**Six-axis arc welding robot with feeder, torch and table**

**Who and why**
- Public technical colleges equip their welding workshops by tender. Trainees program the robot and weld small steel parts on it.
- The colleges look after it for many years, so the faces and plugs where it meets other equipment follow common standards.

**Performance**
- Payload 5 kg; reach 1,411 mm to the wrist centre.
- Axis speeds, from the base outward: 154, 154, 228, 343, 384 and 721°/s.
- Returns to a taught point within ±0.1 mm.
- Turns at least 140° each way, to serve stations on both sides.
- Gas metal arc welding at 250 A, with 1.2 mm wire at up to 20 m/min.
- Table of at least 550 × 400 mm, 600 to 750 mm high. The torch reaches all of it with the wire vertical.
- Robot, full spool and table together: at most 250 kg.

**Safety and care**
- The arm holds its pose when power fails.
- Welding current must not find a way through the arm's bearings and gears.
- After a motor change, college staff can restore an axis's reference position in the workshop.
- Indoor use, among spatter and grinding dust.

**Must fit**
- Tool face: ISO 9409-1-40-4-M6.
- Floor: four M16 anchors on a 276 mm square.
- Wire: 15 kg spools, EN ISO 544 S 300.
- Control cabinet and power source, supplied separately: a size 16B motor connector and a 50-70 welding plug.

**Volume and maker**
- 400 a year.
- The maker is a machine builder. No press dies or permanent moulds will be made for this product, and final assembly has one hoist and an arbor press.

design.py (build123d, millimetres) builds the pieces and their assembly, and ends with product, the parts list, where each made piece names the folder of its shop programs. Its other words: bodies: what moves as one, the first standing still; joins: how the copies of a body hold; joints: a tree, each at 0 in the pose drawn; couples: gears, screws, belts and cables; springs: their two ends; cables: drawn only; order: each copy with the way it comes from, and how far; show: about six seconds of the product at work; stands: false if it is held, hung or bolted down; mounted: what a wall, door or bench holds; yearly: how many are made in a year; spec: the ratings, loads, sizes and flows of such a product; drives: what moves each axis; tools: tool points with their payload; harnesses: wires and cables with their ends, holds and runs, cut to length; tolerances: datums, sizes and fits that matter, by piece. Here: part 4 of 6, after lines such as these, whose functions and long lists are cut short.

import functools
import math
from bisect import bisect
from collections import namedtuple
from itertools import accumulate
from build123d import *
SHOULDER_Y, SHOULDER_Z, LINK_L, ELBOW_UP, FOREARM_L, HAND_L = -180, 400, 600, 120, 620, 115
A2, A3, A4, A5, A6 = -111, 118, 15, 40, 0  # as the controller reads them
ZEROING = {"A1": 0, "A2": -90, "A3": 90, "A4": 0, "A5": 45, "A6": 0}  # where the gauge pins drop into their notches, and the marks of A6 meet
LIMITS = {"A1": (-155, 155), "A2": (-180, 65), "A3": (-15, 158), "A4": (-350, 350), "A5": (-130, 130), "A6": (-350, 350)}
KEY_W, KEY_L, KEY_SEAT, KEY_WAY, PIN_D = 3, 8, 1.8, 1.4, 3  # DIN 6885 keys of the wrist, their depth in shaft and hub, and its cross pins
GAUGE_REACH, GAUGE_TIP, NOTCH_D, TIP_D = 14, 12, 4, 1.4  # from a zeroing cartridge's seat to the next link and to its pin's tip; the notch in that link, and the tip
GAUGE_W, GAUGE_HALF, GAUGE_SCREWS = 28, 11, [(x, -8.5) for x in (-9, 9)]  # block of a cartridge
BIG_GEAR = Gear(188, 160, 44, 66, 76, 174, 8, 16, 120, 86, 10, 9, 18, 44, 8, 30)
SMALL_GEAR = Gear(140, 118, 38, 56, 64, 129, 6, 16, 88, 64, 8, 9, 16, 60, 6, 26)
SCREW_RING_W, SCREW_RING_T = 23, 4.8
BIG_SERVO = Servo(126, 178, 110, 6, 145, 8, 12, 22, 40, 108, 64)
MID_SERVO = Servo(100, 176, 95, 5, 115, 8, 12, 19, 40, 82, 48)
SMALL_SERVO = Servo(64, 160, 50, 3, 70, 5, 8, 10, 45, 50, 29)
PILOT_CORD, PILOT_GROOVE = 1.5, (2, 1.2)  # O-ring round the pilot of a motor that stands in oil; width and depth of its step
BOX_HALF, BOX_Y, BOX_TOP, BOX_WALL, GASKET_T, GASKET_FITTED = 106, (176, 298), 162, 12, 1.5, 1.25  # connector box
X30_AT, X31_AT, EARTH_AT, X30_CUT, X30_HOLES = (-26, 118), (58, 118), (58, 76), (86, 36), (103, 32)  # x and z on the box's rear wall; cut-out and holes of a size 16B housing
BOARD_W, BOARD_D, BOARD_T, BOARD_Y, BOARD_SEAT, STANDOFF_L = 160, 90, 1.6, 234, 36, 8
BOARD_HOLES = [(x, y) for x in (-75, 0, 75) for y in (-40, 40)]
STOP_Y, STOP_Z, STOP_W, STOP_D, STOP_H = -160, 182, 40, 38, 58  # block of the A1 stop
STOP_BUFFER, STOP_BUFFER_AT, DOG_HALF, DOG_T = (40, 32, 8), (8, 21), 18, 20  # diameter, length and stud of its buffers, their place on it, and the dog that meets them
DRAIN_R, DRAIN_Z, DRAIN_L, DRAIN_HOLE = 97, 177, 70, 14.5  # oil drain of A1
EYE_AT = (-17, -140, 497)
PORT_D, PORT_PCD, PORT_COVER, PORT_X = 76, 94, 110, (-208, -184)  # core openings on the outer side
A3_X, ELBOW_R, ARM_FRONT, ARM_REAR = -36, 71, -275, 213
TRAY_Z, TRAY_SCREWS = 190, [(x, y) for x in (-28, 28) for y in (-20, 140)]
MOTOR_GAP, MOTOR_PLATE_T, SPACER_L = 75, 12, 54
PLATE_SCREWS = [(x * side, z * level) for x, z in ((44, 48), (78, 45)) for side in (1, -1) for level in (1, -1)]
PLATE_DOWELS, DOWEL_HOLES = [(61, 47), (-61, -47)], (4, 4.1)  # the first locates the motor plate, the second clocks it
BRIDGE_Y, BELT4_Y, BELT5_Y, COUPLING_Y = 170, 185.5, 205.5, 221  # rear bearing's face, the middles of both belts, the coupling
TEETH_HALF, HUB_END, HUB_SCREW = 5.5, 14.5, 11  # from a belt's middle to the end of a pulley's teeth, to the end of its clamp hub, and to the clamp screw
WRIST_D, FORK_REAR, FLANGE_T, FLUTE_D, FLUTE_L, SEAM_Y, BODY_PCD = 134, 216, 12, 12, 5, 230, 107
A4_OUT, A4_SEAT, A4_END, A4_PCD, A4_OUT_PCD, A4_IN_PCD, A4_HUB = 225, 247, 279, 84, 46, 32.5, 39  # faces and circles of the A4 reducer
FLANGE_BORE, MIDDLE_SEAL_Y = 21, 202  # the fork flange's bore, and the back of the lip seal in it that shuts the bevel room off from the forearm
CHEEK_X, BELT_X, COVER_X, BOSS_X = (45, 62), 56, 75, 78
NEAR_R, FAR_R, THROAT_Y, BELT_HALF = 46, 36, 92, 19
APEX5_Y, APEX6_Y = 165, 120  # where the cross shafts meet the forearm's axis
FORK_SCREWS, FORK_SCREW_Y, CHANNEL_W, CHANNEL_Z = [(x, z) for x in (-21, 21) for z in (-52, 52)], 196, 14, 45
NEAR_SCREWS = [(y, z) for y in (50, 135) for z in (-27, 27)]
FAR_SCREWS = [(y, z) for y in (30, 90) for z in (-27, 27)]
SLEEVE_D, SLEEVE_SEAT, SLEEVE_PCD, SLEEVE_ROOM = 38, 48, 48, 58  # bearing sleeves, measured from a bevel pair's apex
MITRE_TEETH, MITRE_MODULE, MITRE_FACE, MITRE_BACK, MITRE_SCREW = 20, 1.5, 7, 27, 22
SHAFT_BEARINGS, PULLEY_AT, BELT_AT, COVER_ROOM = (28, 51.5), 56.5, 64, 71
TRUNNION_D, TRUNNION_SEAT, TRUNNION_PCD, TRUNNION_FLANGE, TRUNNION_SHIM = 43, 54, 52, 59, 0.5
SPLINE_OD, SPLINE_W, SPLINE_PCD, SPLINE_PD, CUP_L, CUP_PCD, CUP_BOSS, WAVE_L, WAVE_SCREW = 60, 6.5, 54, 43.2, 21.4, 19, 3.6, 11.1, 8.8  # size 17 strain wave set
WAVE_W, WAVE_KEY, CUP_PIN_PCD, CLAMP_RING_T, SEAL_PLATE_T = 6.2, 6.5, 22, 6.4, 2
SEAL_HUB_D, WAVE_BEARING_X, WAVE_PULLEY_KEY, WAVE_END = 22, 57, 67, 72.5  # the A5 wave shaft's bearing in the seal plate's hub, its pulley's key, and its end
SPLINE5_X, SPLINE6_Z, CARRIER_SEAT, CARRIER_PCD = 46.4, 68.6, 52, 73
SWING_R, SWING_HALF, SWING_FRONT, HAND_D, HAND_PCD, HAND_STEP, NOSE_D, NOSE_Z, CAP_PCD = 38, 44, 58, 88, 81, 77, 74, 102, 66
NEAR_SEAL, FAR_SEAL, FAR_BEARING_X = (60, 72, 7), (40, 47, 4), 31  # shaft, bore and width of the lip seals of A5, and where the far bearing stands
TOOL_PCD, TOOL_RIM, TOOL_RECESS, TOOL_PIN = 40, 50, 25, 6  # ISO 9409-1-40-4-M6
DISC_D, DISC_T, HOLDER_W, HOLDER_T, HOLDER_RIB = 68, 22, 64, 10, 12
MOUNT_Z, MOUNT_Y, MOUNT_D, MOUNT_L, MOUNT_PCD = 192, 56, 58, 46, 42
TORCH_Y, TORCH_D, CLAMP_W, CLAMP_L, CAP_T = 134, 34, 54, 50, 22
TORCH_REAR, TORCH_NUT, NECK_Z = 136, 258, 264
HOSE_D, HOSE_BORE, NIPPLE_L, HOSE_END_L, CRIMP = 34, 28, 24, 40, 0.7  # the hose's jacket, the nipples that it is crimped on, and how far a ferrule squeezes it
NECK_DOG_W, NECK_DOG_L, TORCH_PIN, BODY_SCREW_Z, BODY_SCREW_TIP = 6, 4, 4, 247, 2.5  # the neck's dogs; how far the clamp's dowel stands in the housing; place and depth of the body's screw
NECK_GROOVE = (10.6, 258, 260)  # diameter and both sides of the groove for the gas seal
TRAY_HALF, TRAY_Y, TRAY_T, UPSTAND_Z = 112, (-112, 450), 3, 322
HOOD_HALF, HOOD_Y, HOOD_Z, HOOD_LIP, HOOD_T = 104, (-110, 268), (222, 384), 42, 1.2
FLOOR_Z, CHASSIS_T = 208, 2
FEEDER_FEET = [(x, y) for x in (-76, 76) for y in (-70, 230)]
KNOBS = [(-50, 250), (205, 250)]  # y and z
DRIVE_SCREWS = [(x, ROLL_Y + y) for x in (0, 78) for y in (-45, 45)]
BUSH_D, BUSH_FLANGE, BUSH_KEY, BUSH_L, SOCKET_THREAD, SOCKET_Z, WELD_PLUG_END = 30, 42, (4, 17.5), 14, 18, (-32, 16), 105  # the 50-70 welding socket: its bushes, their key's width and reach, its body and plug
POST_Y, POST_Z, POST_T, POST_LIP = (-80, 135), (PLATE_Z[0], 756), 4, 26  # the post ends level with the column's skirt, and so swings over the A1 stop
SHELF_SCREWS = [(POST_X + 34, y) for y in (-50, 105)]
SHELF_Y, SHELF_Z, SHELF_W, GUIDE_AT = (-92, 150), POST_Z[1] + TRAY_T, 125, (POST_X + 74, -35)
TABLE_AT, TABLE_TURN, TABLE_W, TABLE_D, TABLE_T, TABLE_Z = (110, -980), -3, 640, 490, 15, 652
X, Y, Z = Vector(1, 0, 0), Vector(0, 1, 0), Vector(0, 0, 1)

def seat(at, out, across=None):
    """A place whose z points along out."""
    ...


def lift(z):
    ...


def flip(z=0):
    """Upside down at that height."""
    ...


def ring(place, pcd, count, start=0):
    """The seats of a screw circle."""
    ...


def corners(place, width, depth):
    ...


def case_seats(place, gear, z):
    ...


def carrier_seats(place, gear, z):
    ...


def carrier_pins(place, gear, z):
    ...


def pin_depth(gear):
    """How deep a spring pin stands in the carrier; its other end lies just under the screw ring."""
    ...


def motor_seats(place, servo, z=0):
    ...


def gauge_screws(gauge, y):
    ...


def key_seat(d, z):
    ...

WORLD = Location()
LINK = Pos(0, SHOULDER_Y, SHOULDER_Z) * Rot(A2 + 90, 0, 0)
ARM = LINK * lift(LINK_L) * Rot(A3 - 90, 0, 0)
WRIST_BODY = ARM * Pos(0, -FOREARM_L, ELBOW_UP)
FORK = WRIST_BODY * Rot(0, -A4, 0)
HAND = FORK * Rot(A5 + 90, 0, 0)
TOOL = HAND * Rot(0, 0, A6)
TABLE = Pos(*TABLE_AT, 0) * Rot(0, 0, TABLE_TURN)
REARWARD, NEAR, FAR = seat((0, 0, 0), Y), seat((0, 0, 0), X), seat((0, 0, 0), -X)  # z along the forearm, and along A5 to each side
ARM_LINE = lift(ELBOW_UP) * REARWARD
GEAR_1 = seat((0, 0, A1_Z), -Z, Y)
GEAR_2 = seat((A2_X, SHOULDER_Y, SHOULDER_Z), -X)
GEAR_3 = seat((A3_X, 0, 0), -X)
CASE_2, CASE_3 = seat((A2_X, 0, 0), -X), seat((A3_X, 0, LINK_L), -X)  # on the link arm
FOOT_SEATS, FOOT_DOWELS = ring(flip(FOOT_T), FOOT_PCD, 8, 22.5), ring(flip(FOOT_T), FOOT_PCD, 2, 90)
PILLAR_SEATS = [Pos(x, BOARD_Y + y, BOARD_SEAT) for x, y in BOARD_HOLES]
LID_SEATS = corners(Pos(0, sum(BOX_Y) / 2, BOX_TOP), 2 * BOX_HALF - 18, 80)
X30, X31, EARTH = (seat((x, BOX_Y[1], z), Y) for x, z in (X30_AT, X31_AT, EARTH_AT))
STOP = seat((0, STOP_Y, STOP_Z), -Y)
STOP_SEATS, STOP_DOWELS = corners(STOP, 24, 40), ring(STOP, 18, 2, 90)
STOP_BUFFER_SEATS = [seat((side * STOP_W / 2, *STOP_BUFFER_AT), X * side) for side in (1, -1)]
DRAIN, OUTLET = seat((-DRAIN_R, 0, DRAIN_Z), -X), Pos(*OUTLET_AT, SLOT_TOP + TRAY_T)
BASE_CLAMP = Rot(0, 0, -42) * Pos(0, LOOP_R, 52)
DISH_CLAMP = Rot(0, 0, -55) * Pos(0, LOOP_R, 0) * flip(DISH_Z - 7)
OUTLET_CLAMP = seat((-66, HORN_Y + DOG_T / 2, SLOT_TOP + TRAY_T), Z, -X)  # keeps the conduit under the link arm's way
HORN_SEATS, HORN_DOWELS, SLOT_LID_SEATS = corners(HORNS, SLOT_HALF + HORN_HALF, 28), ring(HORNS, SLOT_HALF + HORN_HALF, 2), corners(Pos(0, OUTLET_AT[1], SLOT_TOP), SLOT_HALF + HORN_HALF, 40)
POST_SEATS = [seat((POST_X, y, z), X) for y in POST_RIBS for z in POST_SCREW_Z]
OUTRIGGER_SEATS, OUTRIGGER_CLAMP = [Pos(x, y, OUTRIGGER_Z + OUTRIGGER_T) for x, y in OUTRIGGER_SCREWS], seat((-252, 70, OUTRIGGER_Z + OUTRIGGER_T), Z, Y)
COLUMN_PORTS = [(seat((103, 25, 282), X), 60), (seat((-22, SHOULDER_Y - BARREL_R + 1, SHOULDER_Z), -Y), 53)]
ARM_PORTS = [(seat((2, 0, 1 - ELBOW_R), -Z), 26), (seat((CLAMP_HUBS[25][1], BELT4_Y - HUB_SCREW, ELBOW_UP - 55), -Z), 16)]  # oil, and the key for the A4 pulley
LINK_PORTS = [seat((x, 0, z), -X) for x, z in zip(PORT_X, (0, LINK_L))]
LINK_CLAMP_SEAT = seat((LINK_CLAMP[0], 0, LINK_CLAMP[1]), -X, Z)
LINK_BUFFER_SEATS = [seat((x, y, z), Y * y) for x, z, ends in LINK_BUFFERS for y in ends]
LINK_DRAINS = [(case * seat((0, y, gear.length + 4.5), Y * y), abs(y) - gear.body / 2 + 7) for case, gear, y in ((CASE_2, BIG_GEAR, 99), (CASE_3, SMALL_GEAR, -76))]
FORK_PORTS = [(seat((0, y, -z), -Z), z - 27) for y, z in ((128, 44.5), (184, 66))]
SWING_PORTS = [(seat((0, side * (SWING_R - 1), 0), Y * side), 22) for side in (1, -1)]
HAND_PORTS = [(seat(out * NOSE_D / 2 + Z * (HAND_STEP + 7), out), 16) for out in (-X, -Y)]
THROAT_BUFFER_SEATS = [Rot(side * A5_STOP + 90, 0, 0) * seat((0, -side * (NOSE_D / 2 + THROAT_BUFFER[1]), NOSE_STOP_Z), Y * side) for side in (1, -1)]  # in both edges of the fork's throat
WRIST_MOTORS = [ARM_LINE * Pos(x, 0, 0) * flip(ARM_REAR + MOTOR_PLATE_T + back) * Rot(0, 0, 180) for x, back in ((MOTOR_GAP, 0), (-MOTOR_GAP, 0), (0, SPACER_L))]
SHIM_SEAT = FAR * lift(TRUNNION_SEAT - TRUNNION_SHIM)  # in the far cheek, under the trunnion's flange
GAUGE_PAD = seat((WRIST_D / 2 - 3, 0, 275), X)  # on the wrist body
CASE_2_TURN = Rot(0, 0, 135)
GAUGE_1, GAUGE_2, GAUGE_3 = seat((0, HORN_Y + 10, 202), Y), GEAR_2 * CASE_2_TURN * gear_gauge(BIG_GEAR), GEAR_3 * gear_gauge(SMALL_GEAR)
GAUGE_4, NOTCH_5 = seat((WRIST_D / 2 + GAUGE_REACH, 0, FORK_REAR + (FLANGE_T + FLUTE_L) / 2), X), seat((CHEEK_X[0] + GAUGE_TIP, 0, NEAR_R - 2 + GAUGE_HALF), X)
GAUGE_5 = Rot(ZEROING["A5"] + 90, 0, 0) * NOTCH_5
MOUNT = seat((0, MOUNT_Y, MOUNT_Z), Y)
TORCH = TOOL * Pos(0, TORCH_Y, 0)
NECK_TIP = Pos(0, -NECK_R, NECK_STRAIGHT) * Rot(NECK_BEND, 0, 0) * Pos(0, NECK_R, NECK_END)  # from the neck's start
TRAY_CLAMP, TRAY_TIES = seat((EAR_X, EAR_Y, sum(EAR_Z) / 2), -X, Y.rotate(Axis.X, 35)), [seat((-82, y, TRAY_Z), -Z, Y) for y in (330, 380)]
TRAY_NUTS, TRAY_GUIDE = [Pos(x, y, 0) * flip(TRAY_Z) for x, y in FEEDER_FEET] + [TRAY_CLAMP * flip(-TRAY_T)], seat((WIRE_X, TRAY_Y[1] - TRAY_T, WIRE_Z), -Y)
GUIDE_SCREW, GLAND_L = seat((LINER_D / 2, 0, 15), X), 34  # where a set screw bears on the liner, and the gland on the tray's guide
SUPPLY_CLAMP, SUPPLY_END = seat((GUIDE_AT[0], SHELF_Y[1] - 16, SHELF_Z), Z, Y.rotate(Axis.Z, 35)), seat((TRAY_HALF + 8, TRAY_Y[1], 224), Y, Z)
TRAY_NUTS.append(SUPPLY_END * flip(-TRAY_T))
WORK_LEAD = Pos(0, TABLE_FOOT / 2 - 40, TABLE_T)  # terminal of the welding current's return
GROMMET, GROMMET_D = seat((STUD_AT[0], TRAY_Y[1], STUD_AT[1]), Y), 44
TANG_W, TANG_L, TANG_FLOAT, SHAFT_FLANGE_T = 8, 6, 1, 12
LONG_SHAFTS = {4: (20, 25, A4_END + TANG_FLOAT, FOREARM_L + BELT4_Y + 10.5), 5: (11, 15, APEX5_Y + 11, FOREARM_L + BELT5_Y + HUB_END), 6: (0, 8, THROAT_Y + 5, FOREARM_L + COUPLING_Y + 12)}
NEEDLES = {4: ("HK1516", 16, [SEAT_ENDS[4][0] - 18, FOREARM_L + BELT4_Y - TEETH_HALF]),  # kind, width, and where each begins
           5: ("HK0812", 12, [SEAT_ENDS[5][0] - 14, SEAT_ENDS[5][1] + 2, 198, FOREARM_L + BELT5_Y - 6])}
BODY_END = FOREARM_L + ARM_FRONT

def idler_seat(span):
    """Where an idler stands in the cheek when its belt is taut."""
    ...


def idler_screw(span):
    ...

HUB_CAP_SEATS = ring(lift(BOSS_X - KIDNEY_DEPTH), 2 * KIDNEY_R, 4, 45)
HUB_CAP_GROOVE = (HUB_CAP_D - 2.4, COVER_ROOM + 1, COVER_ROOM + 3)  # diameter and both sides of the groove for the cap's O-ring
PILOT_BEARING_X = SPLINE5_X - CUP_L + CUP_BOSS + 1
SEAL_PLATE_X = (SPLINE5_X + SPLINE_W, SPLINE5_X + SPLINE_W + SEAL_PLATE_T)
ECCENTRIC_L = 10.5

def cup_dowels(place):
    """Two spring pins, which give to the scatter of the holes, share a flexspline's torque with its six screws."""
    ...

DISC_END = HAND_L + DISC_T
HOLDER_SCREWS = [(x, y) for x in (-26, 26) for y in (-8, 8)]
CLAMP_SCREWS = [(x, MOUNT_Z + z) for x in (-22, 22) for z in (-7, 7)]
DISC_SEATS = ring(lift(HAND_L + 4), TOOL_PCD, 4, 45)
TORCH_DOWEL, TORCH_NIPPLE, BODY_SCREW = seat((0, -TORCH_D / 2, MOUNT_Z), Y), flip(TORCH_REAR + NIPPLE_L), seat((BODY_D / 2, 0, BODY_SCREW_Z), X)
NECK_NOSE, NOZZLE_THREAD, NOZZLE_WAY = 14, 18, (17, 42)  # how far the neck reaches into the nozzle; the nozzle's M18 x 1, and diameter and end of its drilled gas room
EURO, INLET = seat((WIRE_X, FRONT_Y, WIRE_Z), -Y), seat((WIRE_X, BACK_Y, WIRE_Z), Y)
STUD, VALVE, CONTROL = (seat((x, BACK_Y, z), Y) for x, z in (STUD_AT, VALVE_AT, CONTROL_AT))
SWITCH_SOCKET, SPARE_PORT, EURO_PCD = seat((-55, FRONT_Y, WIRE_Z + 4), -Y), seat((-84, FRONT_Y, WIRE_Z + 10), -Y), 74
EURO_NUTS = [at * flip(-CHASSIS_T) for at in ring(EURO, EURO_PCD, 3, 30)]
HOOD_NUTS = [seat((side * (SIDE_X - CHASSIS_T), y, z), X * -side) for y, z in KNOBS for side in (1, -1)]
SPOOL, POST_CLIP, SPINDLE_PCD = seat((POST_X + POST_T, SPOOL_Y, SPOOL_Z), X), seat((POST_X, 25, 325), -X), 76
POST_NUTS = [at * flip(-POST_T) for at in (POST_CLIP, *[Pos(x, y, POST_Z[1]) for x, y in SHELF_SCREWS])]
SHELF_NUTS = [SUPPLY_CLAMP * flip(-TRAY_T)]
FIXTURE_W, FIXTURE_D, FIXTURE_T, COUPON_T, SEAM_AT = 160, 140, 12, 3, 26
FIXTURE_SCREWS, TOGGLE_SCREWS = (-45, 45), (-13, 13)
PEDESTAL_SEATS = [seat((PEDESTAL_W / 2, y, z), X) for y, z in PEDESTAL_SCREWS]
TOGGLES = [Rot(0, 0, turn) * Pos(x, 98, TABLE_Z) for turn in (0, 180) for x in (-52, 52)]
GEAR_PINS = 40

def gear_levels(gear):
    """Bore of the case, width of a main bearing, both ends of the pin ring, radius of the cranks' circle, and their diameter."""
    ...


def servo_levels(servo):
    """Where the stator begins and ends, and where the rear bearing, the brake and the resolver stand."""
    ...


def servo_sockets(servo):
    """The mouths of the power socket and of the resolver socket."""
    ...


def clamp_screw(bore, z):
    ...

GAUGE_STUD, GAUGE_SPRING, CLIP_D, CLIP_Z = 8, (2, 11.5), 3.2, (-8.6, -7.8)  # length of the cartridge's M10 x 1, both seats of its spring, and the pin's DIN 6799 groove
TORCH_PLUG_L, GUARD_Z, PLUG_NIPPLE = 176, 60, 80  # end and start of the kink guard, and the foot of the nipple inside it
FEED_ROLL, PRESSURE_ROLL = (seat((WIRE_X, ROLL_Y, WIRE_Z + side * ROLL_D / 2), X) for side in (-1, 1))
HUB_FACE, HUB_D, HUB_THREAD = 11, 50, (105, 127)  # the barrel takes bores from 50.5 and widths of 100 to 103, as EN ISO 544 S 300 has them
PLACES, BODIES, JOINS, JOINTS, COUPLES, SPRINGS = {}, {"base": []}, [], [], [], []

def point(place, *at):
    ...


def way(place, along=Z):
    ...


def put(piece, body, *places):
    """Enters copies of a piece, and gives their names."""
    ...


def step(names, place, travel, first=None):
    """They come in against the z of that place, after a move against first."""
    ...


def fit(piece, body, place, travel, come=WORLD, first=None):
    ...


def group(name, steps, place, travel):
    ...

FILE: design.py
def last(piece):
    return f"{piece}-{len(PLACES[piece])}"


def join(piece, other, how):
    JOINS.append([last(piece), last(other), how])
    return []


def screws(body, seats, m, length, reach=2, locked=False):
    """Short screws get thread lock, and so do those that spin or carry an axis."""
    return step(put(f"Cap screw M{m}x{length}" + " thread lock" * (locked or length <= 2.5 * m), body, *seats), seats[0], length + reach)


def lug_screw(place, m, length, washer):
    """Takes the lug of a cable from outside, on bare metal."""
    return [fit(f"Washer M{m}", "base", place, 10), fit(f"Cap screw M{m}x{length}", "base", place * lift(washer), length + 2)]


def clinched(sheet, body, place, *nuts):
    """A sheet piece with its self-clinching nuts, each kind as (size, seats)."""
    steps = [{"put": put(sheet, body, place)}]
    for m, seats in nuts:
        for at in seats:
            steps += [fit(f"Clinch nut M{m}", body, place * at, 5), *join(f"Clinch nut M{m}", sheet, "press")]
    return steps


def wire_guide(body, place, t, nut="Thin nut M20x1.5"):
    return [fit("Wire guide", body, place, 20), fit(nut, body, place * flip(-t), 16), fit("Set screw M5x12", body, place * GUIDE_SCREW * lift(12), 16)]


def hose_end(body, place, nipple):
    """The torch hose's jacket, crimped on a grooved nipple, takes pull and twist off the soldered core."""
    return [fit("Hose end", body, place, 30), fit("Hose ferrule", body, place, HOSE_END_L + 5), *join("Hose ferrule", "Hose end", "crimp"), *join("Hose end", nipple, "crimp")]


def key(body, place, shaft, z):
    return fit("Key 3x3x8", body, place * key_seat(shaft, z), 4)


def grub(body, place, shaft, z, m=4, travel=12):
    """A set screw on a key."""
    return fit(f"Set screw M{m}x{m + 1} thread lock", body, place * key_seat(shaft, z) * lift(KEY_W + m + 1), travel)


def clamped(piece, shaft, body, place, bore, z, come=WORLD, reach=2):
    """A slit hub with its screw."""
    return [fit(piece, body, place, 50, come), screws(body, [place * clamp_screw(bore, z)], 3, 12, reach, locked=True), *join(piece, shaft, "clamp")]


def dowels(size, body, seats, depth, into, kind="Dowel"):
    """They are pressed so deep under their seats."""
    return [s for at in seats for s in (fit(f"{kind} {size}", body, at * lift(-depth), depth + 22), *join(f"{kind} {size}", into, "press"))]


def needles(axis, shaft, place):
    kind, wide, starts = NEEDLES[axis]
    name, middle = f"Needle bearing {kind}", sum(LONG_SHAFTS[axis][2:]) / 2
    return [s for z in starts for s in (fit(name, f"A{axis} shaft", place * lift(z), 220, flip() if z < middle else WORLD), *join(name, shaft, "press"))]


def gauge(axis, body, place, now):
    """A zeroing cartridge with its sprung pin."""
    pin = f"{axis} gauge pin"
    steps = [{"put": put("Gauge cartridge", body, place)}, fit("Gauge spring", body, place, 15), fit("Gauge pin", pin, place, 30), fit(f"Clip {CLIP_D}", pin, place * lift(CLIP_Z[0]), 10, FAR)]
    JOINTS.append({"name": pin, "type": "slide", "on": body, "moves": pin, "at": point(place), "axis": way(place, -Z), "range": [0, GAUGE_REACH - GAUGE_TIP + (NOTCH_D - TIP_D) / 2],
                   "after": {"A1": 90, axis: ZEROING[axis] - now}})  # the arm is swung clear of the table
    SPRINGS.append({"copy": last("Gauge spring"), "from": [body, point(place, 0, 0, GAUGE_SPRING[0])], "to": [pin, point(place, 0, 0, GAUGE_SPRING[1])]})
    return group(f"gauge {axis}", steps, place, 25)


def gauge_block(body, place):
    return [fit("Gauge block", body, place, 10, REARWARD), screws(body, gauge_screws(place, GAUGE_HALF), 4, 30)]


def bearing(size, fixed, turning, place, come=WORLD, travel=30):
    """Inner rings are pressed on where an anvil can back them; rings that are glued have retaining compound."""
    return step(put(f"Bearing {size} outer ring", fixed, place) + put(f"Bearing {size} inner ring", turning, place), place * come, travel)


def hinge(name, on, moves, place, **more):
    JOINTS.append({"name": name, "type": "hinge", "on": on, "moves": moves, "at": point(place), "axis": way(place), **more})


def reducer(axis, size, gear, place, carrier, case, sense=1):
    """Its three cranks turn once for each pin of the case; sense is -1 where the case is the output."""
    bore, wide, z0, z1, orbit, crank = gear_levels(gear)
    names = put(f"{size} reducer case", case, place)
    for k, at in enumerate(ring(place, 2 * orbit, 3), 1):
        names += put(f"{size} reducer crank", f"{axis} crank {k}", at)
        hinge(f"{axis} crank {k}", carrier, f"{axis} crank {k}", at * lift(z1 + 4))
        COUPLES.append({"follows": f"{axis} crank {k}", "drive": axis, "ratio": sense * GEAR_PINS, "between": [names[-1], names[0]], "unit": True})  # by way of the discs
    return [*names, *put(f"{size} reducer main bearing", case, place * lift(z0 - wide), place * lift(z1)), *put(f"{size} reducer lip seal", case, place * lift(4)),
            *put(f"{size} reducer O-ring", case, place * lift(gear.seat + 4)), *put(f"{size} reducer carrier", carrier, place), *put(f"{size} reducer face O-ring", carrier, place * lift(0.8)),
            *put(f"{size} reducer cycloid disc", carrier, place * lift(z0 + 0.1), place * lift((z0 + z1) / 2 + 0.4))]


def carrier_joint(size, gear, place, body):
    """Pins, ring and screws between a casting and a reducer's carrier."""
    return [*dowels(f"{gear.pin}x{gear.pin_l}", body, carrier_pins(place, gear, 0), pin_depth(gear), f"{size} reducer carrier", "Spring pin"), fit(f"{size} screw ring", body, place * flip(-gear.web), gear.wall),
            screws(body, carrier_seats(place, gear, -gear.web - SCREW_RING_T), gear.carrier_screw, 40 if gear is BIG_GEAR else 35, locked=True)]


def motor(size, servo, place, fixed, turning):
    names = [name for part in ("case", "stator", "brake", "resolver") for name in put(f"{size} motor {part}", fixed, place)]
    return {"put": names + put(f"{size} motor bearing", fixed, place * lift(-14), place * lift(servo_levels(servo)[2])) + put(f"{size} motor rotor", turning, place)}


def main_motor(axis, size, gear, servo, place, fixed, ratio):
    """A motor with its keyed pinion, pushed into a cycloidal reducer."""
    flange, rotor = place * lift(-gear.wall), f"{axis} rotor"
    steps = [motor(size, servo, flange, fixed, rotor), fit("Shaft key", rotor, flange * seat((servo.shaft / 2 - 3.5, 0, servo.shaft_l - 17), X), 10), fit(f"{size} reducer pinion", rotor, place, 40),
             screws(rotor, [place * lift(gear.length - 5)], 5, 90, locked=True), fit(f"O-ring {servo.pilot + 1}x{PILOT_CORD}", fixed, flange * lift(PILOT_GROOVE[1] / 2), 130)]
    hinge(rotor, fixed, rotor, flange * lift(-10))
    COUPLES.append({"follows": rotor, "drive": f"{axis} crank 3", "ratio": -ratio / GEAR_PINS, "between": [last(f"{size} reducer pinion"), last(f"{size} reducer crank")], "unit": True})
    return [*group(f"motor {axis}", steps, place * flip(), 140), screws(fixed, motor_seats(flange, servo, -servo.flange), 8, 25)]


def pinned_mitre(body, place, bore, pin, *turns):
    """On a long shaft, with spring pins of that length."""
    name, pin_name = f"Mitre gear bore {bore}", f"Spring pin {PIN_D}x{pin}"
    return [fit(name, body, place, 55, flip()), *[s for turn in turns for s in (fit(pin_name, body, place * Rot(0, 0, turn) * seat((12.1 - pin, 0, MITRE_SCREW), X), pin + 2), *join(pin_name, name, "press"))]]


def wheel(piece, body, place, key_at=BELT_AT):
    return [key(body, place, 10, key_at), fit(piece, body, place * lift(BELT_AT), 25), grub(body, place, 10, key_at)]


def belt_and_idler(axis, place, span):
    """The slack belt slides on to both pulleys, and the idler then takes the slack up."""
    at, idler = place * idler_seat(span), f"{axis} idler"
    roller = at * lift(BELT_AT - 5 - BELT_X)
    hinge(idler, "fork", idler, roller * lift(5))
    return [fit(f"{axis} belt", "fork", place * lift(BELT_AT), 20),
            *group(idler, [{"put": put("Idler eccentric", "fork", at)}, step(put("Idler race", "fork", roller) + put("Idler roller", idler, roller), at, 15), *join("Idler race", "Idler eccentric", "press")], at, 25),
            screws("fork", [place * idler_screw(span) * lift(ECCENTRIC_L)], 4, 20)]


def cartridge(sleeve, shaft, fixed, turning, place, spun, on=None):
    """A shaft with its keyed mitre gear, on two bearings in a sleeve, with a lip seal between them."""
    steps = [{"put": put(sleeve, fixed, place)}, fit("Shaft seal", fixed, place * flip(SHAFT_BEARINGS[1] - 0.5), 12, flip()), *join("Shaft seal", sleeve, "press")]
    name = put(shaft, turning, spun)
    first, second = ([bearing("6800", fixed, turning, place * lift(z), travel=45), *join("Bearing 6800 outer ring", sleeve, "glue"), *join("Bearing 6800 inner ring", shaft, "press")] for z in SHAFT_BEARINGS)
    steps += [*group(f"{turning} with bearing", [{"put": name}, *first], place * flip(), 60), *second]
    hinge(turning, on or fixed, turning, place * lift(SHAFT_BEARINGS[0] + 2.5))
    return [*steps, key(turning, spun, 10, MITRE_SCREW), fit("Mitre gear bore 10", turning, spun, 20, flip()), grub(turning, spun, 10, MITRE_SCREW)]


def sleeve_screws(body, place):
    return screws(body, ring(place * lift(SLEEVE_SEAT + 4), SLEEVE_PCD, 4, 45), 4, 12)


HALF_TOOTH = Rot(0, 0, 180 / MITRE_TEETH)
LINE, ROLLED = WRIST_BODY * REARWARD, FORK * REARWARD  # the forearm's axis from the wrist centre, without and with A4
REAR = ARM * ARM_LINE
CROSS_5, CROSS_6 = FORK * NEAR * Pos(APEX5_Y, 0, 0), FORK * FAR * Pos(APEX6_Y, 0, 0)
SPLINE_5, CUP_5, SPLINE_6 = FORK * NEAR * lift(SPLINE5_X), HAND * NEAR * lift(SPLINE5_X), HAND * flip(SPLINE6_Z)
WAVE_5, NECK = SPLINE_5 * flip(WAVE_W), TORCH * lift(NECK_Z)
TIP = NECK * NECK_TIP
BOARD = Pos(0, BOARD_Y, BOARD_SEAT + STANDOFF_L)
MOTORS = [("column", BIG_SERVO, GEAR_1 * lift(-BIG_GEAR.wall)), ("column", BIG_SERVO, GEAR_2 * lift(-BIG_GEAR.wall)), ("forearm", MID_SERVO, ARM * GEAR_3 * lift(-SMALL_GEAR.wall)),
          *[("forearm", SMALL_SERVO, ARM * at) for at in WRIST_MOTORS]]
CLAMPS = [("base", BASE_CLAMP), ("column", DISH_CLAMP), ("column", OUTLET_CLAMP), ("column", OUTRIGGER_CLAMP), ("link arm", LINK * LINK_CLAMP_SEAT), ("forearm", ARM * TRAY_CLAMP)]

for axis, on, moves, place, now in [("A1", "base", "column", GEAR_1 * flip(20), 0), ("A2", "column", "link arm", GEAR_2 * flip(20), A2), ("A3", "link arm", "forearm", ARM * GEAR_3 * flip(20), A3),
                                    ("A4", "forearm", "fork", LINE * flip(A4_OUT + 6), A4), ("A5", "fork", "hand", FORK * NEAR, A5), ("A6", "hand", "tool", HAND * lift(NOSE_Z - 5), A6)]:
    hinge(axis, on, moves, place, range=[limit - now for limit in LIMITS[axis]])

# Base with its board and sockets. The cable set goes into the open trough; its free end is clamped under the hanging column and led out of the slot as that is lowered
ORDER = [
    *group("base", [{"put": put("Base frame", "base", WORLD)}, fit("Foot plate", "base", WORLD, 30, flip()),
                    screws("base", [at * lift(9) for at in FOOT_SEATS], 10, 25), *dowels("10x24", "base", FOOT_DOWELS, 12, "Base frame")], WORLD, 50),
    fit("Drain pipe", "base", DRAIN, 85), fit("Bundle clamp", *CLAMPS[0], 200),
    fit("Box bulkhead", "base", WORLD, 50, REARWARD, [0, 0, 130]), *join("Box bulkhead", "Base frame", "glue"),
    step(put("Board standoff", "base", *PILLAR_SEATS), WORLD, 140), fit("Resolver board", "base", BOARD, 130),
    screws("base", [BOARD * Pos(x, y, BOARD_T) for x, y in BOARD_HOLES], 3, 6, 130),
    fit("Motor cable socket", "base", X30, 30), screws("base", corners(X30 * lift(4), *X30_HOLES), 4, 12), fit("Panel socket", "base", X31, 25),
    *lug_screw(EARTH, 6, 10, 1.6),  # the robot's own earth
    fit("Lid gasket", "base", WORLD, 60), fit("Box lid", "base", WORLD, 60), screws("base", [at * lift(GASKET_FITTED + 2) for at in LID_SEATS], 5, 12)]

# Column, link arm and forearm
ORDER += [
    step(reducer("A1", "Main", BIG_GEAR, GEAR_1, "column", "base"), WORLD, 60), screws("base", case_seats(GEAR_1, BIG_GEAR, BIG_GEAR.neck), 8, 35),
    *group("column", [{"put": put("Column", "column", WORLD)}, fit("Bundle clamp", *CLAMPS[1], 40), *gauge_block("column", GAUGE_2)], WORLD, 100), *carrier_joint("Main", BIG_GEAR, GEAR_1, "column"),
    fit("Slot cover", "column", WORLD, 20, REARWARD), screws("column", [at * lift(DOG_T) for at in HORN_SEATS], 8, 40), *dowels("8x32", "column", HORN_DOWELS, 16, "Column"),
    fit("Slot lid", "column", WORLD, 60), screws("column", [at * lift(TRAY_T) for at in SLOT_LID_SEATS], 5, 12), fit("Split grommet", "column", OUTLET, 10), *join("Split grommet", "Slot lid", "snap"),
    *main_motor("A1", "Main", BIG_GEAR, BIG_SERVO, GEAR_1, "column", 120),
    *group("link arm", [{"put": put("Link arm", "link arm", LINK)}, step(reducer("A2", "Main", BIG_GEAR, GEAR_2, "column", "link arm", -1), NEAR, 30),
                        screws("link arm", case_seats(LINK * CASE_2, BIG_GEAR, BIG_GEAR.neck), 8, 35)], FAR, 60),
    *carrier_joint("Main", BIG_GEAR, GEAR_2, "column"),
    *main_motor("A2", "Main", BIG_GEAR, BIG_SERVO, GEAR_2, "column", 120),
    step(reducer("A3", "Elbow", SMALL_GEAR, ARM * GEAR_3, "forearm", "link arm"), NEAR, 30), screws("link arm", case_seats(LINK * CASE_3, SMALL_GEAR, SMALL_GEAR.neck), 6, 30),
    *group("forearm", [{"put": put("Forearm", "forearm", ARM)}, *gauge_block("forearm", ARM * GAUGE_3)], NEAR, 60), *carrier_joint("Elbow", SMALL_GEAR, ARM * GEAR_3, "forearm"),
    *main_motor("A3", "Elbow", SMALL_GEAR, MID_SERVO, ARM * GEAR_3, "forearm", 104)]
PLACES["Main reducer case"][1], PLACES["Elbow reducer case"][0] = LINK * CASE_2 * CASE_2_TURN, LINK * CASE_3  # the cases turn with the link arm

# Wrist body, A4 reducer and the nested shafts. These are of ground h6 stock, on which inner rings are a line fit and get retaining compound too
ORDER += [
    fit("Wrist body", "forearm", LINE, 30, flip()), screws("forearm", ring(LINE * flip(BODY_END - 48), BODY_PCD, 8, 22.5), 6, 60),
    *group("A4 gear", [{"put": put("A4 reducer housing", "forearm", LINE) + put("A4 reducer output", "fork", ROLLED) + put("A4 reducer input", "A4 shaft", LINE)},
                       fit("Shaft flange", "A4 shaft", LINE * lift(A4_END), 20), screws("A4 shaft", ring(LINE * lift(A4_END + SHAFT_FLANGE_T), A4_IN_PCD, 6), 3, 16, locked=True)], LINE * flip(), 80),
    screws("forearm", ring(LINE * flip(A4_SEAT - 8), A4_PCD, 12), 3, 16),
    *group("outer shaft", [{"put": put("Outer shaft", "A4 shaft", LINE)}, *needles(4, "Outer shaft", LINE),
                           bearing("6805", "forearm", "A4 shaft", REAR * lift(BRIDGE_Y - 7), travel=40), *join("Bearing 6805 inner ring", "Outer shaft", "press")], LINE, 570),
    *join("Bearing 6805 outer ring", "Forearm", "glue"),
    fit("A4 lip seal", "forearm", LINE * lift(SEAM_Y), 20, flip()), *join("A4 lip seal", "Wrist body", "press"),
    fit("Fork flange", "fork", ROLLED, 30, flip()), screws("fork", ring(ROLLED * flip(FORK_REAR - 4), A4_OUT_PCD, 8), 4, 20),
    fit("Middle shaft seal", "fork", ROLLED * flip(MIDDLE_SEAL_Y), 15), *join("Middle shaft seal", "Fork flange", "press"),
    *group("middle shaft", [{"put": put("Middle shaft", "A5 shaft", ROLLED)}, *needles(5, "Middle shaft", ROLLED),
                            bearing("6802", "fork", "A5 shaft", ROLLED * lift(APEX5_Y + MITRE_BACK), flip()), *join("Bearing 6802 inner ring", "Middle shaft", "press"),
                            *pinned_mitre("A5 shaft", ROLLED * lift(APEX5_Y), 15, 6, 0, 180)], LINE * flip(), 680),
    *join("Bearing 6802 outer ring", "Fork flange", "glue")]

# Fork, swing housing and their gears
ORDER += [
    *group("fork", [{"put": put("Fork", "fork", FORK)},
                    *group("inner shaft", [{"put": put("Inner shaft", "A6 shaft", ROLLED)}, *pinned_mitre("A6 shaft", ROLLED * lift(APEX6_Y), 8, 24, 0),
                                           bearing("687", "fork", "A6 shaft", ROLLED * lift(THROAT_Y + 5), flip()), *join("Bearing 687 inner ring", "Inner shaft", "press")], LINE, 130),
                    *join("Bearing 687 outer ring", "Fork", "glue"), *gauge_block("fork", FORK * GAUGE_5)], LINE * flip(), 700),
    screws("fork", [FORK * seat((x, FORK_SCREW_Y, z), -Y) for x, z in FORK_SCREWS], 6, 30),
    *[s for name, at in (("A5 cross shaft", CROSS_5), ("A6 cross shaft", CROSS_6))
      for s in (*group(name, [*cartridge("Bearing sleeve", "Cross shaft", "fork", name, at, at * HALF_TOOTH), *wheel("Pulley 30 bore 10", name, at * HALF_TOOTH)], at, 60), sleeve_screws("fork", at))],
    *group("swing housing", [{"put": put("Swing housing", "hand", HAND)}, bearing("6810", "hand", "fork", HAND * NEAR * lift(28)), *join("Bearing 6810 outer ring", "Swing housing", "glue"),
                             bearing("6807", "hand", "fork", HAND * FAR * lift(FAR_BEARING_X)), *join("Bearing 6807 outer ring", "Swing housing", "glue"),
                             *[s for name, side in (("A5 near lip seal", NEAR), ("A5 far lip seal", FAR))
                               for s in (fit(name, "hand", HAND * side * flip(SWING_HALF - 1), 15, flip()), *join(name, "Swing housing", "press"))],
                             *dowels("3x8", "hand", cup_dowels(CUP_5 * lift(-CUP_L)), 4.5, "Swing housing", "Spring pin")], HAND, 120),
    # The trunnion is shimmed until the swing housing has no end play; it slides in its bearing, so the joint opens again
    fit("Trunnion shim", "fork", FORK * SHIM_SEAT, 20),
    *group("trunnion", [*cartridge("Trunnion", "Cross shaft", "fork", "A6 pivot shaft", FORK * FAR, HAND * FAR * HALF_TOOTH, "hand"),
                        *wheel("Pulley 30 bore 10", "A6 pivot shaft", HAND * FAR * HALF_TOOTH)], FORK * FAR, 60),
    screws("fork", ring(FORK * FAR * lift(PULLEY_AT), TRUNNION_PCD, 4), 4, 10),
    fit("Spline carrier", "fork", FORK * NEAR, 40), *join("Bearing 6810 inner ring", "Spline carrier", "glue"), screws("fork", ring(FORK * NEAR * lift(BELT_X), CARRIER_PCD, 8), 3, 10),
    step(put("A5 circular spline", "fork", SPLINE_5) + put("A5 flexspline", "hand", CUP_5), SPLINE_5, 45), fit("Clamp ring", "hand", CUP_5 * lift(CUP_BOSS - CUP_L), 45),
    bearing("685", "hand", "A5 wave", HAND * NEAR * lift(PILOT_BEARING_X), travel=40), *join("Bearing 685 outer ring", "Clamp ring", "glue"),
    screws("hand", ring(CUP_5 * lift(CUP_BOSS - CUP_L + CLAMP_RING_T), CUP_PCD, 6), 5, 18),
    # The wave shaft takes the seal plate with its bearing on the bench, so that no press force reaches the pilot bearing
    *group("wave shaft", [{"put": put("Wave shaft", "A5 wave", FORK * NEAR)}, key("A5 wave", WAVE_5, 8, WAVE_KEY), fit("A5 wave generator", "A5 wave", WAVE_5, 35), grub("A5 wave", WAVE_5, 8, WAVE_SCREW, 3),
                          *group("seal plate", [{"put": put("Seal plate", "fork", FORK * NEAR)}, fit("Shaft seal", "fork", FORK * NEAR * flip(WAVE_BEARING_X - 0.5), 12, flip()), *join("Shaft seal", "Seal plate", "press"),
                                                bearing("6800", "fork", "A5 wave", FORK * NEAR * lift(WAVE_BEARING_X)), *join("Bearing 6800 outer ring", "Seal plate", "glue")], SPLINE_5, 30),
                          *join("Bearing 6800 inner ring", "Wave shaft", "press")], SPLINE_5, 45),
    *join("Bearing 685 outer ring", "Clamp ring", "glue"), screws("fork", ring(FORK * NEAR * lift(SEAL_PLATE_X[1]), SPLINE_PCD, 12), 3, 14),
    *wheel("Wave shaft pulley", "A5 wave", FORK * NEAR, WAVE_PULLEY_KEY),
    *belt_and_idler("A5", FORK * NEAR, APEX5_Y), *belt_and_idler("A6", FORK * FAR, APEX6_Y),
    fit("Near cover", "fork", FORK * NEAR, 30), screws("fork", [FORK * NEAR * Pos(y, z, COVER_X - 5) for y, z in NEAR_SCREWS], 4, 16),
    *group("hub cap", [{"put": put("Hub cap", "fork", FORK * NEAR)}, fit("O-ring 75x1.5", "fork", FORK * NEAR * lift(sum(HUB_CAP_GROOVE[1:]) / 2), 12, flip())], FORK * NEAR, 15),
    screws("fork", [FORK * NEAR * at for at in HUB_CAP_SEATS], 3, 8),
    fit("Far cover", "fork", FORK * FAR, 30), screws("fork", [FORK * FAR * Pos(y, z, COVER_X - 5) for y, z in FAR_SCREWS], 4, 16)]

# Hand with the A6 reducer and the tool flange
ORDER += [
    *group("hand shaft", cartridge("Bearing sleeve", "Hand shaft", "hand", "A6 wave", HAND, HAND), HAND, 60), sleeve_screws("hand", HAND),
    fit("Shim ring", "A6 wave", HAND * lift(PULLEY_AT), 20), key("A6 wave", SPLINE_6, 8, WAVE_KEY), fit("A6 wave generator", "A6 wave", SPLINE_6, 20, flip()), grub("A6 wave", SPLINE_6, 8, WAVE_SCREW, 3),
    *group("hand", [{"put": put("Hand housing", "hand", HAND)},
                    bearing("crossed roller", "hand", "tool", HAND * lift(NOSE_Z - 10)),
                    fit("Bearing cap", "hand", HAND, 20), screws("hand", ring(HAND * lift(NOSE_Z + 4.5), CAP_PCD, 8), 3, 12),
                    fit("A6 lip seal", "hand", HAND * flip(NOSE_Z + 7), 15, flip()), *join("A6 lip seal", "Bearing cap", "press"),
                    *group("tool flange", [{"put": put("Tool flange", "tool", TOOL)}, *dowels("3x12", "tool", cup_dowels(TOOL * flip(NOSE_Z - 9.9)), 6.5, "Tool flange", "Spring pin"),
                                           *dowels("6x12", "tool", [TOOL * Pos(0, TOOL_PCD / 2, HAND_L)], 6, "Tool flange")], TOOL, 35),
                    *join("Bearing crossed roller inner ring", "Tool flange", "press"), fit("Output washer", "tool", TOOL, 45, flip()),
                    step(put("A6 circular spline", "hand", SPLINE_6) + put("A6 flexspline", "tool", TOOL * flip(SPLINE6_Z)), SPLINE_6, 45), screws("hand", ring(SPLINE_6 * lift(SPLINE_W), SPLINE_PCD, 12), 3, 12),
                    fit("Clamp ring", "tool", TOOL * flip(SPLINE6_Z + CUP_L - CUP_BOSS), 45), screws("tool", ring(TOOL * flip(SPLINE6_Z + CUP_L - CUP_BOSS - CLAMP_RING_T), CUP_PCD, 6), 5, 20)], HAND, 40),
    screws("hand", ring(HAND * lift(HAND_STEP), HAND_PCD, 12, 15), 3, 25)]

# Belts and motors at the rear of the forearm
ORDER += [
    *clamped("Pulley 40 bore 25", "Outer shaft", "A4 shaft", REAR * lift(BELT4_Y), 25, -HUB_SCREW, reach=50), fit("Motor belt", "forearm", REAR * lift(BELT4_Y), 60),
    *clamped("Pulley 40 bore 15", "Middle shaft", "A5 shaft", REAR * flip(BELT5_Y), 15, -HUB_SCREW, flip()), fit("Motor belt", "forearm", REAR * Pos(-MOTOR_GAP, 0, BELT5_Y), 60),
    *clamped("Coupling hub bore 8", "Inner shaft", "A6 shaft", ROLLED * lift(FOREARM_L + COUPLING_Y), 8, 4),
    fit("Coupling spider", "A6 shaft", ROLLED * lift(FOREARM_L + COUPLING_Y + 12), 15),
    *dowels("4x12", "forearm", [REAR * Pos(x, z, ARM_REAR) for x, z in PLATE_DOWELS], 6, "Forearm"),
    fit("Motor plate", "forearm", REAR * lift(ARM_REAR), 40), screws("forearm", [REAR * Pos(x, z, ARM_REAR + MOTOR_PLATE_T) for x, z in PLATE_SCREWS], 5, 20)]
for axis, at, x, y in (("A4", WRIST_MOTORS[0], MOTOR_GAP, BELT4_Y), ("A5", WRIST_MOTORS[1], -MOTOR_GAP, BELT5_Y)):
    heads = motor_seats(ARM * at, SMALL_SERVO, -SMALL_SERVO.flange)
    ORDER += [*group(f"motor {axis}", [motor("Wrist", SMALL_SERVO, ARM * at, "forearm", f"{axis} rotor"),
                                       *clamped("Pulley 40 bore 10", "Wrist motor rotor", f"{axis} rotor", REAR * Pos(x, 0, 0) * flip(y), 10, -HUB_SCREW)], REAR, 60),
              step(put("Washer M4", "forearm", *heads), heads[0], 10), screws("forearm", [head * lift(0.8) for head in heads], 4, 20)]
    hinge(f"{axis} rotor", "forearm", f"{axis} rotor", ARM * at * flip(-10))
MOTOR_HUB = ROLLED * flip(FOREARM_L + COUPLING_Y + 34) * Rot(0, 0, 90)
ORDER += [
    fit("Motor spacer", "forearm", REAR * lift(ARM_REAR + MOTOR_PLATE_T), 190),
    *group("motor A6", [motor("Wrist", SMALL_SERVO, ARM * WRIST_MOTORS[2], "forearm", "A6 shaft"), *clamped("Coupling hub bore 10", "Wrist motor rotor", "A6 shaft", MOTOR_HUB, 10, 4)], REAR, 180),
    screws("forearm", motor_seats(ARM * WRIST_MOTORS[2], SMALL_SERVO, -SMALL_SERVO.flange), 5, 70)]
PLACES["Wrist motor rotor"][2] = MOTOR_HUB * lift(12 - SMALL_SERVO.shaft_l)
hinge("A4 shaft", "forearm", "A4 shaft", REAR * lift(BRIDGE_Y - 3))
hinge("A5 shaft", "fork", "A5 shaft", ROLLED * lift(APEX5_Y + MITRE_BACK + 2.5))
hinge("A6 shaft", "fork", "A6 shaft", ROLLED * lift(THROAT_Y + 7.5))
hinge("A5 wave", "fork", "A5 wave", FORK * NEAR * lift(WAVE_BEARING_X + 2.5))
COUPLES += [  # each train as if the other axes stood still; in truth A4 also turns the motors of A5 and A6, and A5 that of A6, once a turn
    {"follows": "A4 shaft", "drive": "A4", "ratio": 80, "between": ["A4 reducer input-1", "A4 reducer output-1"], "unit": True},
    {"follows": "A4 rotor", "drive": "A4 shaft", "between": ["Pulley 40 bore 10-1", "Pulley 40 bore 25-1"], "belt": "Motor belt-1"},
    {"follows": "A5 wave", "drive": "A5", "ratio": -80, "between": ["A5 wave generator-1", "A5 flexspline-1"], "unit": True},
    {"follows": "A5 cross shaft", "drive": "A5 wave", "between": ["Pulley 30 bore 10-1", "Wave shaft pulley-1"], "belt": "A5 belt-1"},
    {"follows": "A5 idler", "drive": "A5 wave", "between": ["Idler roller-1", "Wave shaft pulley-1"], "belt": "A5 belt-1", "crossed": True},
    {"follows": "A5 shaft", "drive": "A5 cross shaft", "ratio": -1, "between": ["Mitre gear bore 15-1", "Mitre gear bore 10-1"]},
    {"follows": "A5 rotor", "drive": "A5 shaft", "between": ["Pulley 40 bore 10-2", "Pulley 40 bore 15-1"], "belt": "Motor belt-2"},
    {"follows": "A6 wave", "drive": "A6", "ratio": -50, "between": ["A6 wave generator-1", "A6 flexspline-1"], "unit": True},
    {"follows": "A6 pivot shaft", "drive": "A6 wave", "ratio": -1, "between": ["Mitre gear bore 10-3", "Mitre gear bore 10-4"]},
    {"follows": "A6 cross shaft", "drive": "A6 pivot shaft", "between": ["Pulley 30 bore 10-2", "Pulley 30 bore 10-3"], "belt": "A6 belt-1"},
    {"follows": "A6 idler", "drive": "A6 cross shaft", "between": ["Idler roller-2", "Pulley 30 bore 10-2"], "belt": "A6 belt-1", "crossed": True},
    {"follows": "A6 shaft", "drive": "A6 cross shaft", "ratio": -1, "between": ["Mitre gear bore 8-1", "Mitre gear bore 10-2"]}]

# Stops, plugs, cartridges and covers
ORDER += [
    *dowels("10x24", "base", STOP_DOWELS, 12, "Base frame"), fit("Stop block", "base", STOP, 30), screws("base", [at * lift(STOP_D) for at in STOP_SEATS], 8, 55),
    *[fit("A1 buffer", "base", STOP * at, 14) for at in STOP_BUFFER_SEATS],
    *[fit("Buffer", "link arm", LINK * at, 12) for at in LINK_BUFFER_SEATS],
    *[fit("A5 buffer", "fork", FORK * at, 10) for at in THROAT_BUFFER_SEATS],
    *[fit("Oil plug", body, place * at * lift(-1), 15) for body, place, ports in (("base", WORLD, [(DRAIN * lift(DRAIN_L), 0)]), ("column", WORLD, COLUMN_PORTS), ("link arm", LINK, LINK_DRAINS),
                                                                                 ("forearm", ARM, ARM_PORTS), ("fork", FORK, FORK_PORTS), ("hand", HAND, SWING_PORTS + HAND_PORTS)) for at, depth in ports],
    fit("Eye bolt", "column", Pos(*EYE_AT) * Rot(0, 0, 25), 30),
    fit("Gauge plate", "forearm", LINE * GAUGE_PAD, 15), screws("forearm", [LINE * GAUGE_PAD * Pos(0, y, 10) for y in (-13, 13)], 4, 16),
    *gauge("A1", "column", GAUGE_1, 0), *gauge("A2", "column", GAUGE_2, A2), *gauge("A3", "forearm", ARM * GAUGE_3, A3), *gauge("A4", "forearm", LINE * GAUGE_4, A4), *gauge("A5", "fork", FORK * GAUGE_5, A5),
    *[s for at in LINK_PORTS for s in (fit("Link cover", "link arm", LINK * at, 10), screws("link arm", ring(LINK * at * lift(2), PORT_PCD, 4, 45), 5, 12))],
    fit("Outrigger", "column", WORLD, 20), screws("column", OUTRIGGER_SEATS, 6, 20),
    *group("tray", clinched("Feeder tray", "forearm", ARM, (6, TRAY_NUTS)), ARM, 30), screws("forearm", [ARM * Pos(x, y, TRAY_Z + TRAY_T) for x, y in TRAY_SCREWS], 8, 16)]

# Spool carrier
ORDER += [
    *group("spool post", [*clinched("Spool post", "column", WORLD, (6, POST_NUTS)), fit("Cable clamp", "column", POST_CLIP, 40),
                          step(put("Spool spindle", "column", SPOOL) + put("Spool brake washer", "column", SPOOL) + put("Spool hub", "spool", SPOOL), SPOOL, 20),
                          screws("column", ring(SPOOL * flip(-POST_T), SPINDLE_PCD, 4, 45), 6, 10, 30)], NEAR, 50),
    screws("column", [at * lift(POST_T) for at in POST_SEATS], 8, 20),
    *group("shelf", clinched("Spool shelf", "column", WORLD, (6, SHELF_NUTS)), WORLD, 20), screws("column", [Pos(x, y, SHELF_Z) for x, y in SHELF_SCREWS], 6, 12), fit("Sleeve clamp", "column", SUPPLY_CLAMP, 12),
    *wire_guide("column", Pos(*GUIDE_AT, SHELF_Z) * Rot(0, 0, 30), TRAY_T),
    step(put("Wire spool", "spool", SPOOL * lift(HUB_FACE)) + put("Wire coil", "spool", SPOOL * lift(HUB_FACE)), SPOOL, 120), fit("Spool nut", "spool", SPOOL, 20)]
hinge("spool", "column", "spool", SPOOL * lift(50), holds_by=["Spool brake washer-1", "Spool hub-1"])

# The rest of the cable set's clamps, and its plugs
ORDER += [*[fit("Conduit clamp", *clamp, 12) for clamp in CLAMPS[2:]], *[fit("Motor plug", body, place * at, 14) for body, servo, place in MOTORS for at in servo_sockets(servo)]]

# Wire feeder
ORDER += [
    step(put("Feeder insulator", "forearm", *[ARM * Pos(x, y, TRAY_Z + TRAY_T) for x, y in FEEDER_FEET]), ARM, 15),
    *wire_guide("forearm", ARM * TRAY_GUIDE * Rot(0, 0, 90), TRAY_T, "Liner gland"), fit("Sleeve clamp", "forearm", ARM * SUPPLY_END, 12),
    fit("Grommet", "forearm", ARM * GROMMET, 10), *join("Grommet", "Feeder tray", "snap"),
    *group("feeder", [*clinched("Feeder chassis", "forearm", ARM, (4, EURO_NUTS), (5, HOOD_NUTS)),
                      step(put("Wire drive motor", "forearm", ARM) + put("Feed roll", "feed roll", ARM * FEED_ROLL) + put("Pressure roll", "pressure roll", ARM * PRESSURE_ROLL), ARM, 180),
                      screws("forearm", [ARM * Pos(x, y, FLOOR_Z + CHASSIS_T + 5) for x, y in DRIVE_SCREWS], 5, 14),
                      step(put("Nut M5", "forearm", *[ARM * Pos(x, y, 0) * flip(FLOOR_Z) for x, y in DRIVE_SCREWS]), ARM * flip(), 15)], ARM, 30),
    screws("forearm", [ARM * Pos(x, y, FLOOR_Z + CHASSIS_T) for x, y in FEEDER_FEET], 6, 10),
    *wire_guide("forearm", ARM * INLET, CHASSIS_T),
    fit("Torch socket", "forearm", ARM * EURO, 70), screws("forearm", ring(ARM * EURO * lift(4), EURO_PCD, 3, 30), 4, 10),
    *group("torch plug", [{"put": put("Torch plug", "forearm", ARM * EURO)}, *hose_end("forearm", ARM * EURO * lift(PLUG_NIPPLE), "Torch plug"), fit("Kink guard", "forearm", ARM * EURO, 70)], ARM * EURO, 25),
    *[s for piece, at in (("Panel socket", CONTROL), ("Switch socket", SWITCH_SOCKET), ("Blanking plug", SPARE_PORT))
      for s in (fit(piece, "forearm", ARM * at, 30), fit("Panel nut", "forearm", ARM * at * flip(-CHASSIS_T), 25))], fit("Switch plug", "forearm", ARM * SWITCH_SOCKET, 15),
    step(put("Current socket", "forearm", ARM * STUD) + put("Socket front bush", "forearm", ARM * STUD), ARM * STUD, 40), fit("Socket rear bush", "forearm", ARM * STUD, 35, flip()),
    fit("Socket nut", "forearm", ARM * STUD * flip(-BUSH_L), 25), fit("Current plug", "forearm", ARM * STUD, 30) | {"turn": {"at": point(ARM * STUD), "axis": way(ARM * STUD), "angle": 90}},
    fit("Gas valve", "forearm", ARM * VALVE, 30, flip(), way(ARM, Z * 200)), fit("Panel nut", "forearm", ARM * VALVE, 25),
    fit("Feeder hood", "forearm", ARM, 180),
    step(put("Hood knob", "forearm", *[ARM * seat((HOOD_HALF, y, z), X) for y, z in KNOBS]), NEAR, 15), screws("forearm", [ARM * seat((-HOOD_HALF, y, z), -X) for y, z in KNOBS], 5, 8)]
hinge("wire feed", "forearm", "feed roll", ARM * FEED_ROLL * lift(-10))
hinge("pressure roll", "forearm", "pressure roll", ARM * PRESSURE_ROLL * lift(-10))
COUPLES.append({"follows": "pressure roll", "drive": "wire feed", "between": ["Pressure roll-1", "Feed roll-1"], "friction": True})

# Torch
ORDER += [
    fit("Insulating disc", "tool", TOOL, 20), step(put("Washer M6", "tool", *[TOOL * at for at in DISC_SEATS]), TOOL, 12), screws("tool", [TOOL * at * lift(1.6) for at in DISC_SEATS], 6, 12),
    fit("Torch holder", "tool", TOOL, 20), screws("tool", [TOOL * Pos(x, y, DISC_END + HOLDER_T) for x, y in HOLDER_SCREWS], 5, 20),
    fit("Collision mount", "tool", TOOL * MOUNT, 20), screws("tool", ring(TOOL * MOUNT * flip(-12), MOUNT_PCD, 4, 45), 5, 20),
    fit("Clamp seat", "tool", TOOL, 20, REARWARD), screws("tool", ring(TOOL * MOUNT * lift(MOUNT_L + 6), MOUNT_PCD, 4, 45), 5, 12),
    *dowels("6x12", "tool", [TORCH * TORCH_DOWEL], 12 - TORCH_PIN, "Clamp seat"),
    *group("torch", [{"put": put("Torch housing", "tool", TORCH)}, fit("Torch body", "tool", TORCH, 50), fit("Plastic set screw", "tool", TORCH * BODY_SCREW * lift(12 - BODY_SCREW_TIP), 16),
                     *hose_end("tool", TORCH * TORCH_NIPPLE, "Torch housing"),
                     *group("neck", [{"put": put("Torch neck", "tool", NECK) + put("Neck insulation", "tool", NECK) + put("Neck conductor", "tool", NECK)},
                                     fit("O-ring 10.5x1.5", "tool", TORCH * lift(sum(NECK_GROOVE[1:]) / 2), 12, flip()),
                                     *[{"put": put(piece, "tool", TORCH), "along": "Torch neck-1"} for piece in ("Torch nut", "Neck sleeve")], *join("Neck sleeve", "Torch neck", "glue"),
                                     *group("diffuser", [{"put": put("Gas diffuser", "tool", TIP)}, fit("Nozzle insulator", "tool", TIP * lift(NECK_NOSE + 0.1), 20, flip())], TIP, 15),
                                     fit("Contact tip", "tool", TIP * lift(36), 12), fit("Gas nozzle", "tool", TIP, 65)], TORCH, 30)],
           TOOL * REARWARD, 50),
    fit("Clamp cap", "tool", TOOL, 30, REARWARD), screws("tool", [TOOL * seat((x, TORCH_Y + CAP_T, z), Y) for x, z in CLAMP_SCREWS], 5, 30), *join("Clamp cap", "Torch housing", "clamp")]

# Welding table
ORDER += [
    *group("table", [{"put": put("Table foot", "base", TABLE)}, fit("Table pedestal", "base", TABLE, 20), *join("Table pedestal", "Table foot", "weld"),  # MAG fillets
                     fit("Table top", "base", TABLE, 20), *join("Table top", "Table pedestal", "weld"), *lug_screw(TABLE * WORK_LEAD, 10, 16, 2), *[s for at in PEDESTAL_SEATS for s in lug_screw(TABLE * at, 6, 10, 1.6)],
                     fit("Fixture plate", "base", TABLE * lift(TABLE_Z), 20), screws("base", [TABLE * Pos(x, 0, TABLE_Z + 5) for x in FIXTURE_SCREWS], 6, 16),
                     fit("Workpiece", "base", TABLE * lift(TABLE_Z + FIXTURE_T), 20), *join("Workpiece", "Fixture plate", "rests"),  # and the four toggle clamps press it down
                     *[step([name for part in ("clamp", "lever", "grip") for name in put(f"Toggle {part}", "base", TABLE * at)], WORLD, 30) for at in TOGGLES],
                     screws("base", [TABLE * at * Pos(x, 0, 3) for at in TOGGLES for x in TOGGLE_SCREWS], 6, 16)], NEAR, 500)]


def copies(piece, shape):
    return [place * shape for place in PLACES[piece]]


# ======== Pieces

ORANGE, BLACK = "#f2622e paint", "#17181a paint"
CAST, BAR, STEEL, SHEET, SHAFT = "aluminium A356", "aluminium 6061-T6", "mild steel S235", "steel DC01", "steel C45"
STANDARDS = {"Cap screw": "ISO4762", "Set screw": "ISO4026", "Dowel": "ISO2338", "Nut": "ISO4032", "Thin nut": "ISO4035", "Washer": "ISO7089", "Clip": "DIN6799", "Clinch nut": "CLINCH", "O-ring": "ORING"}
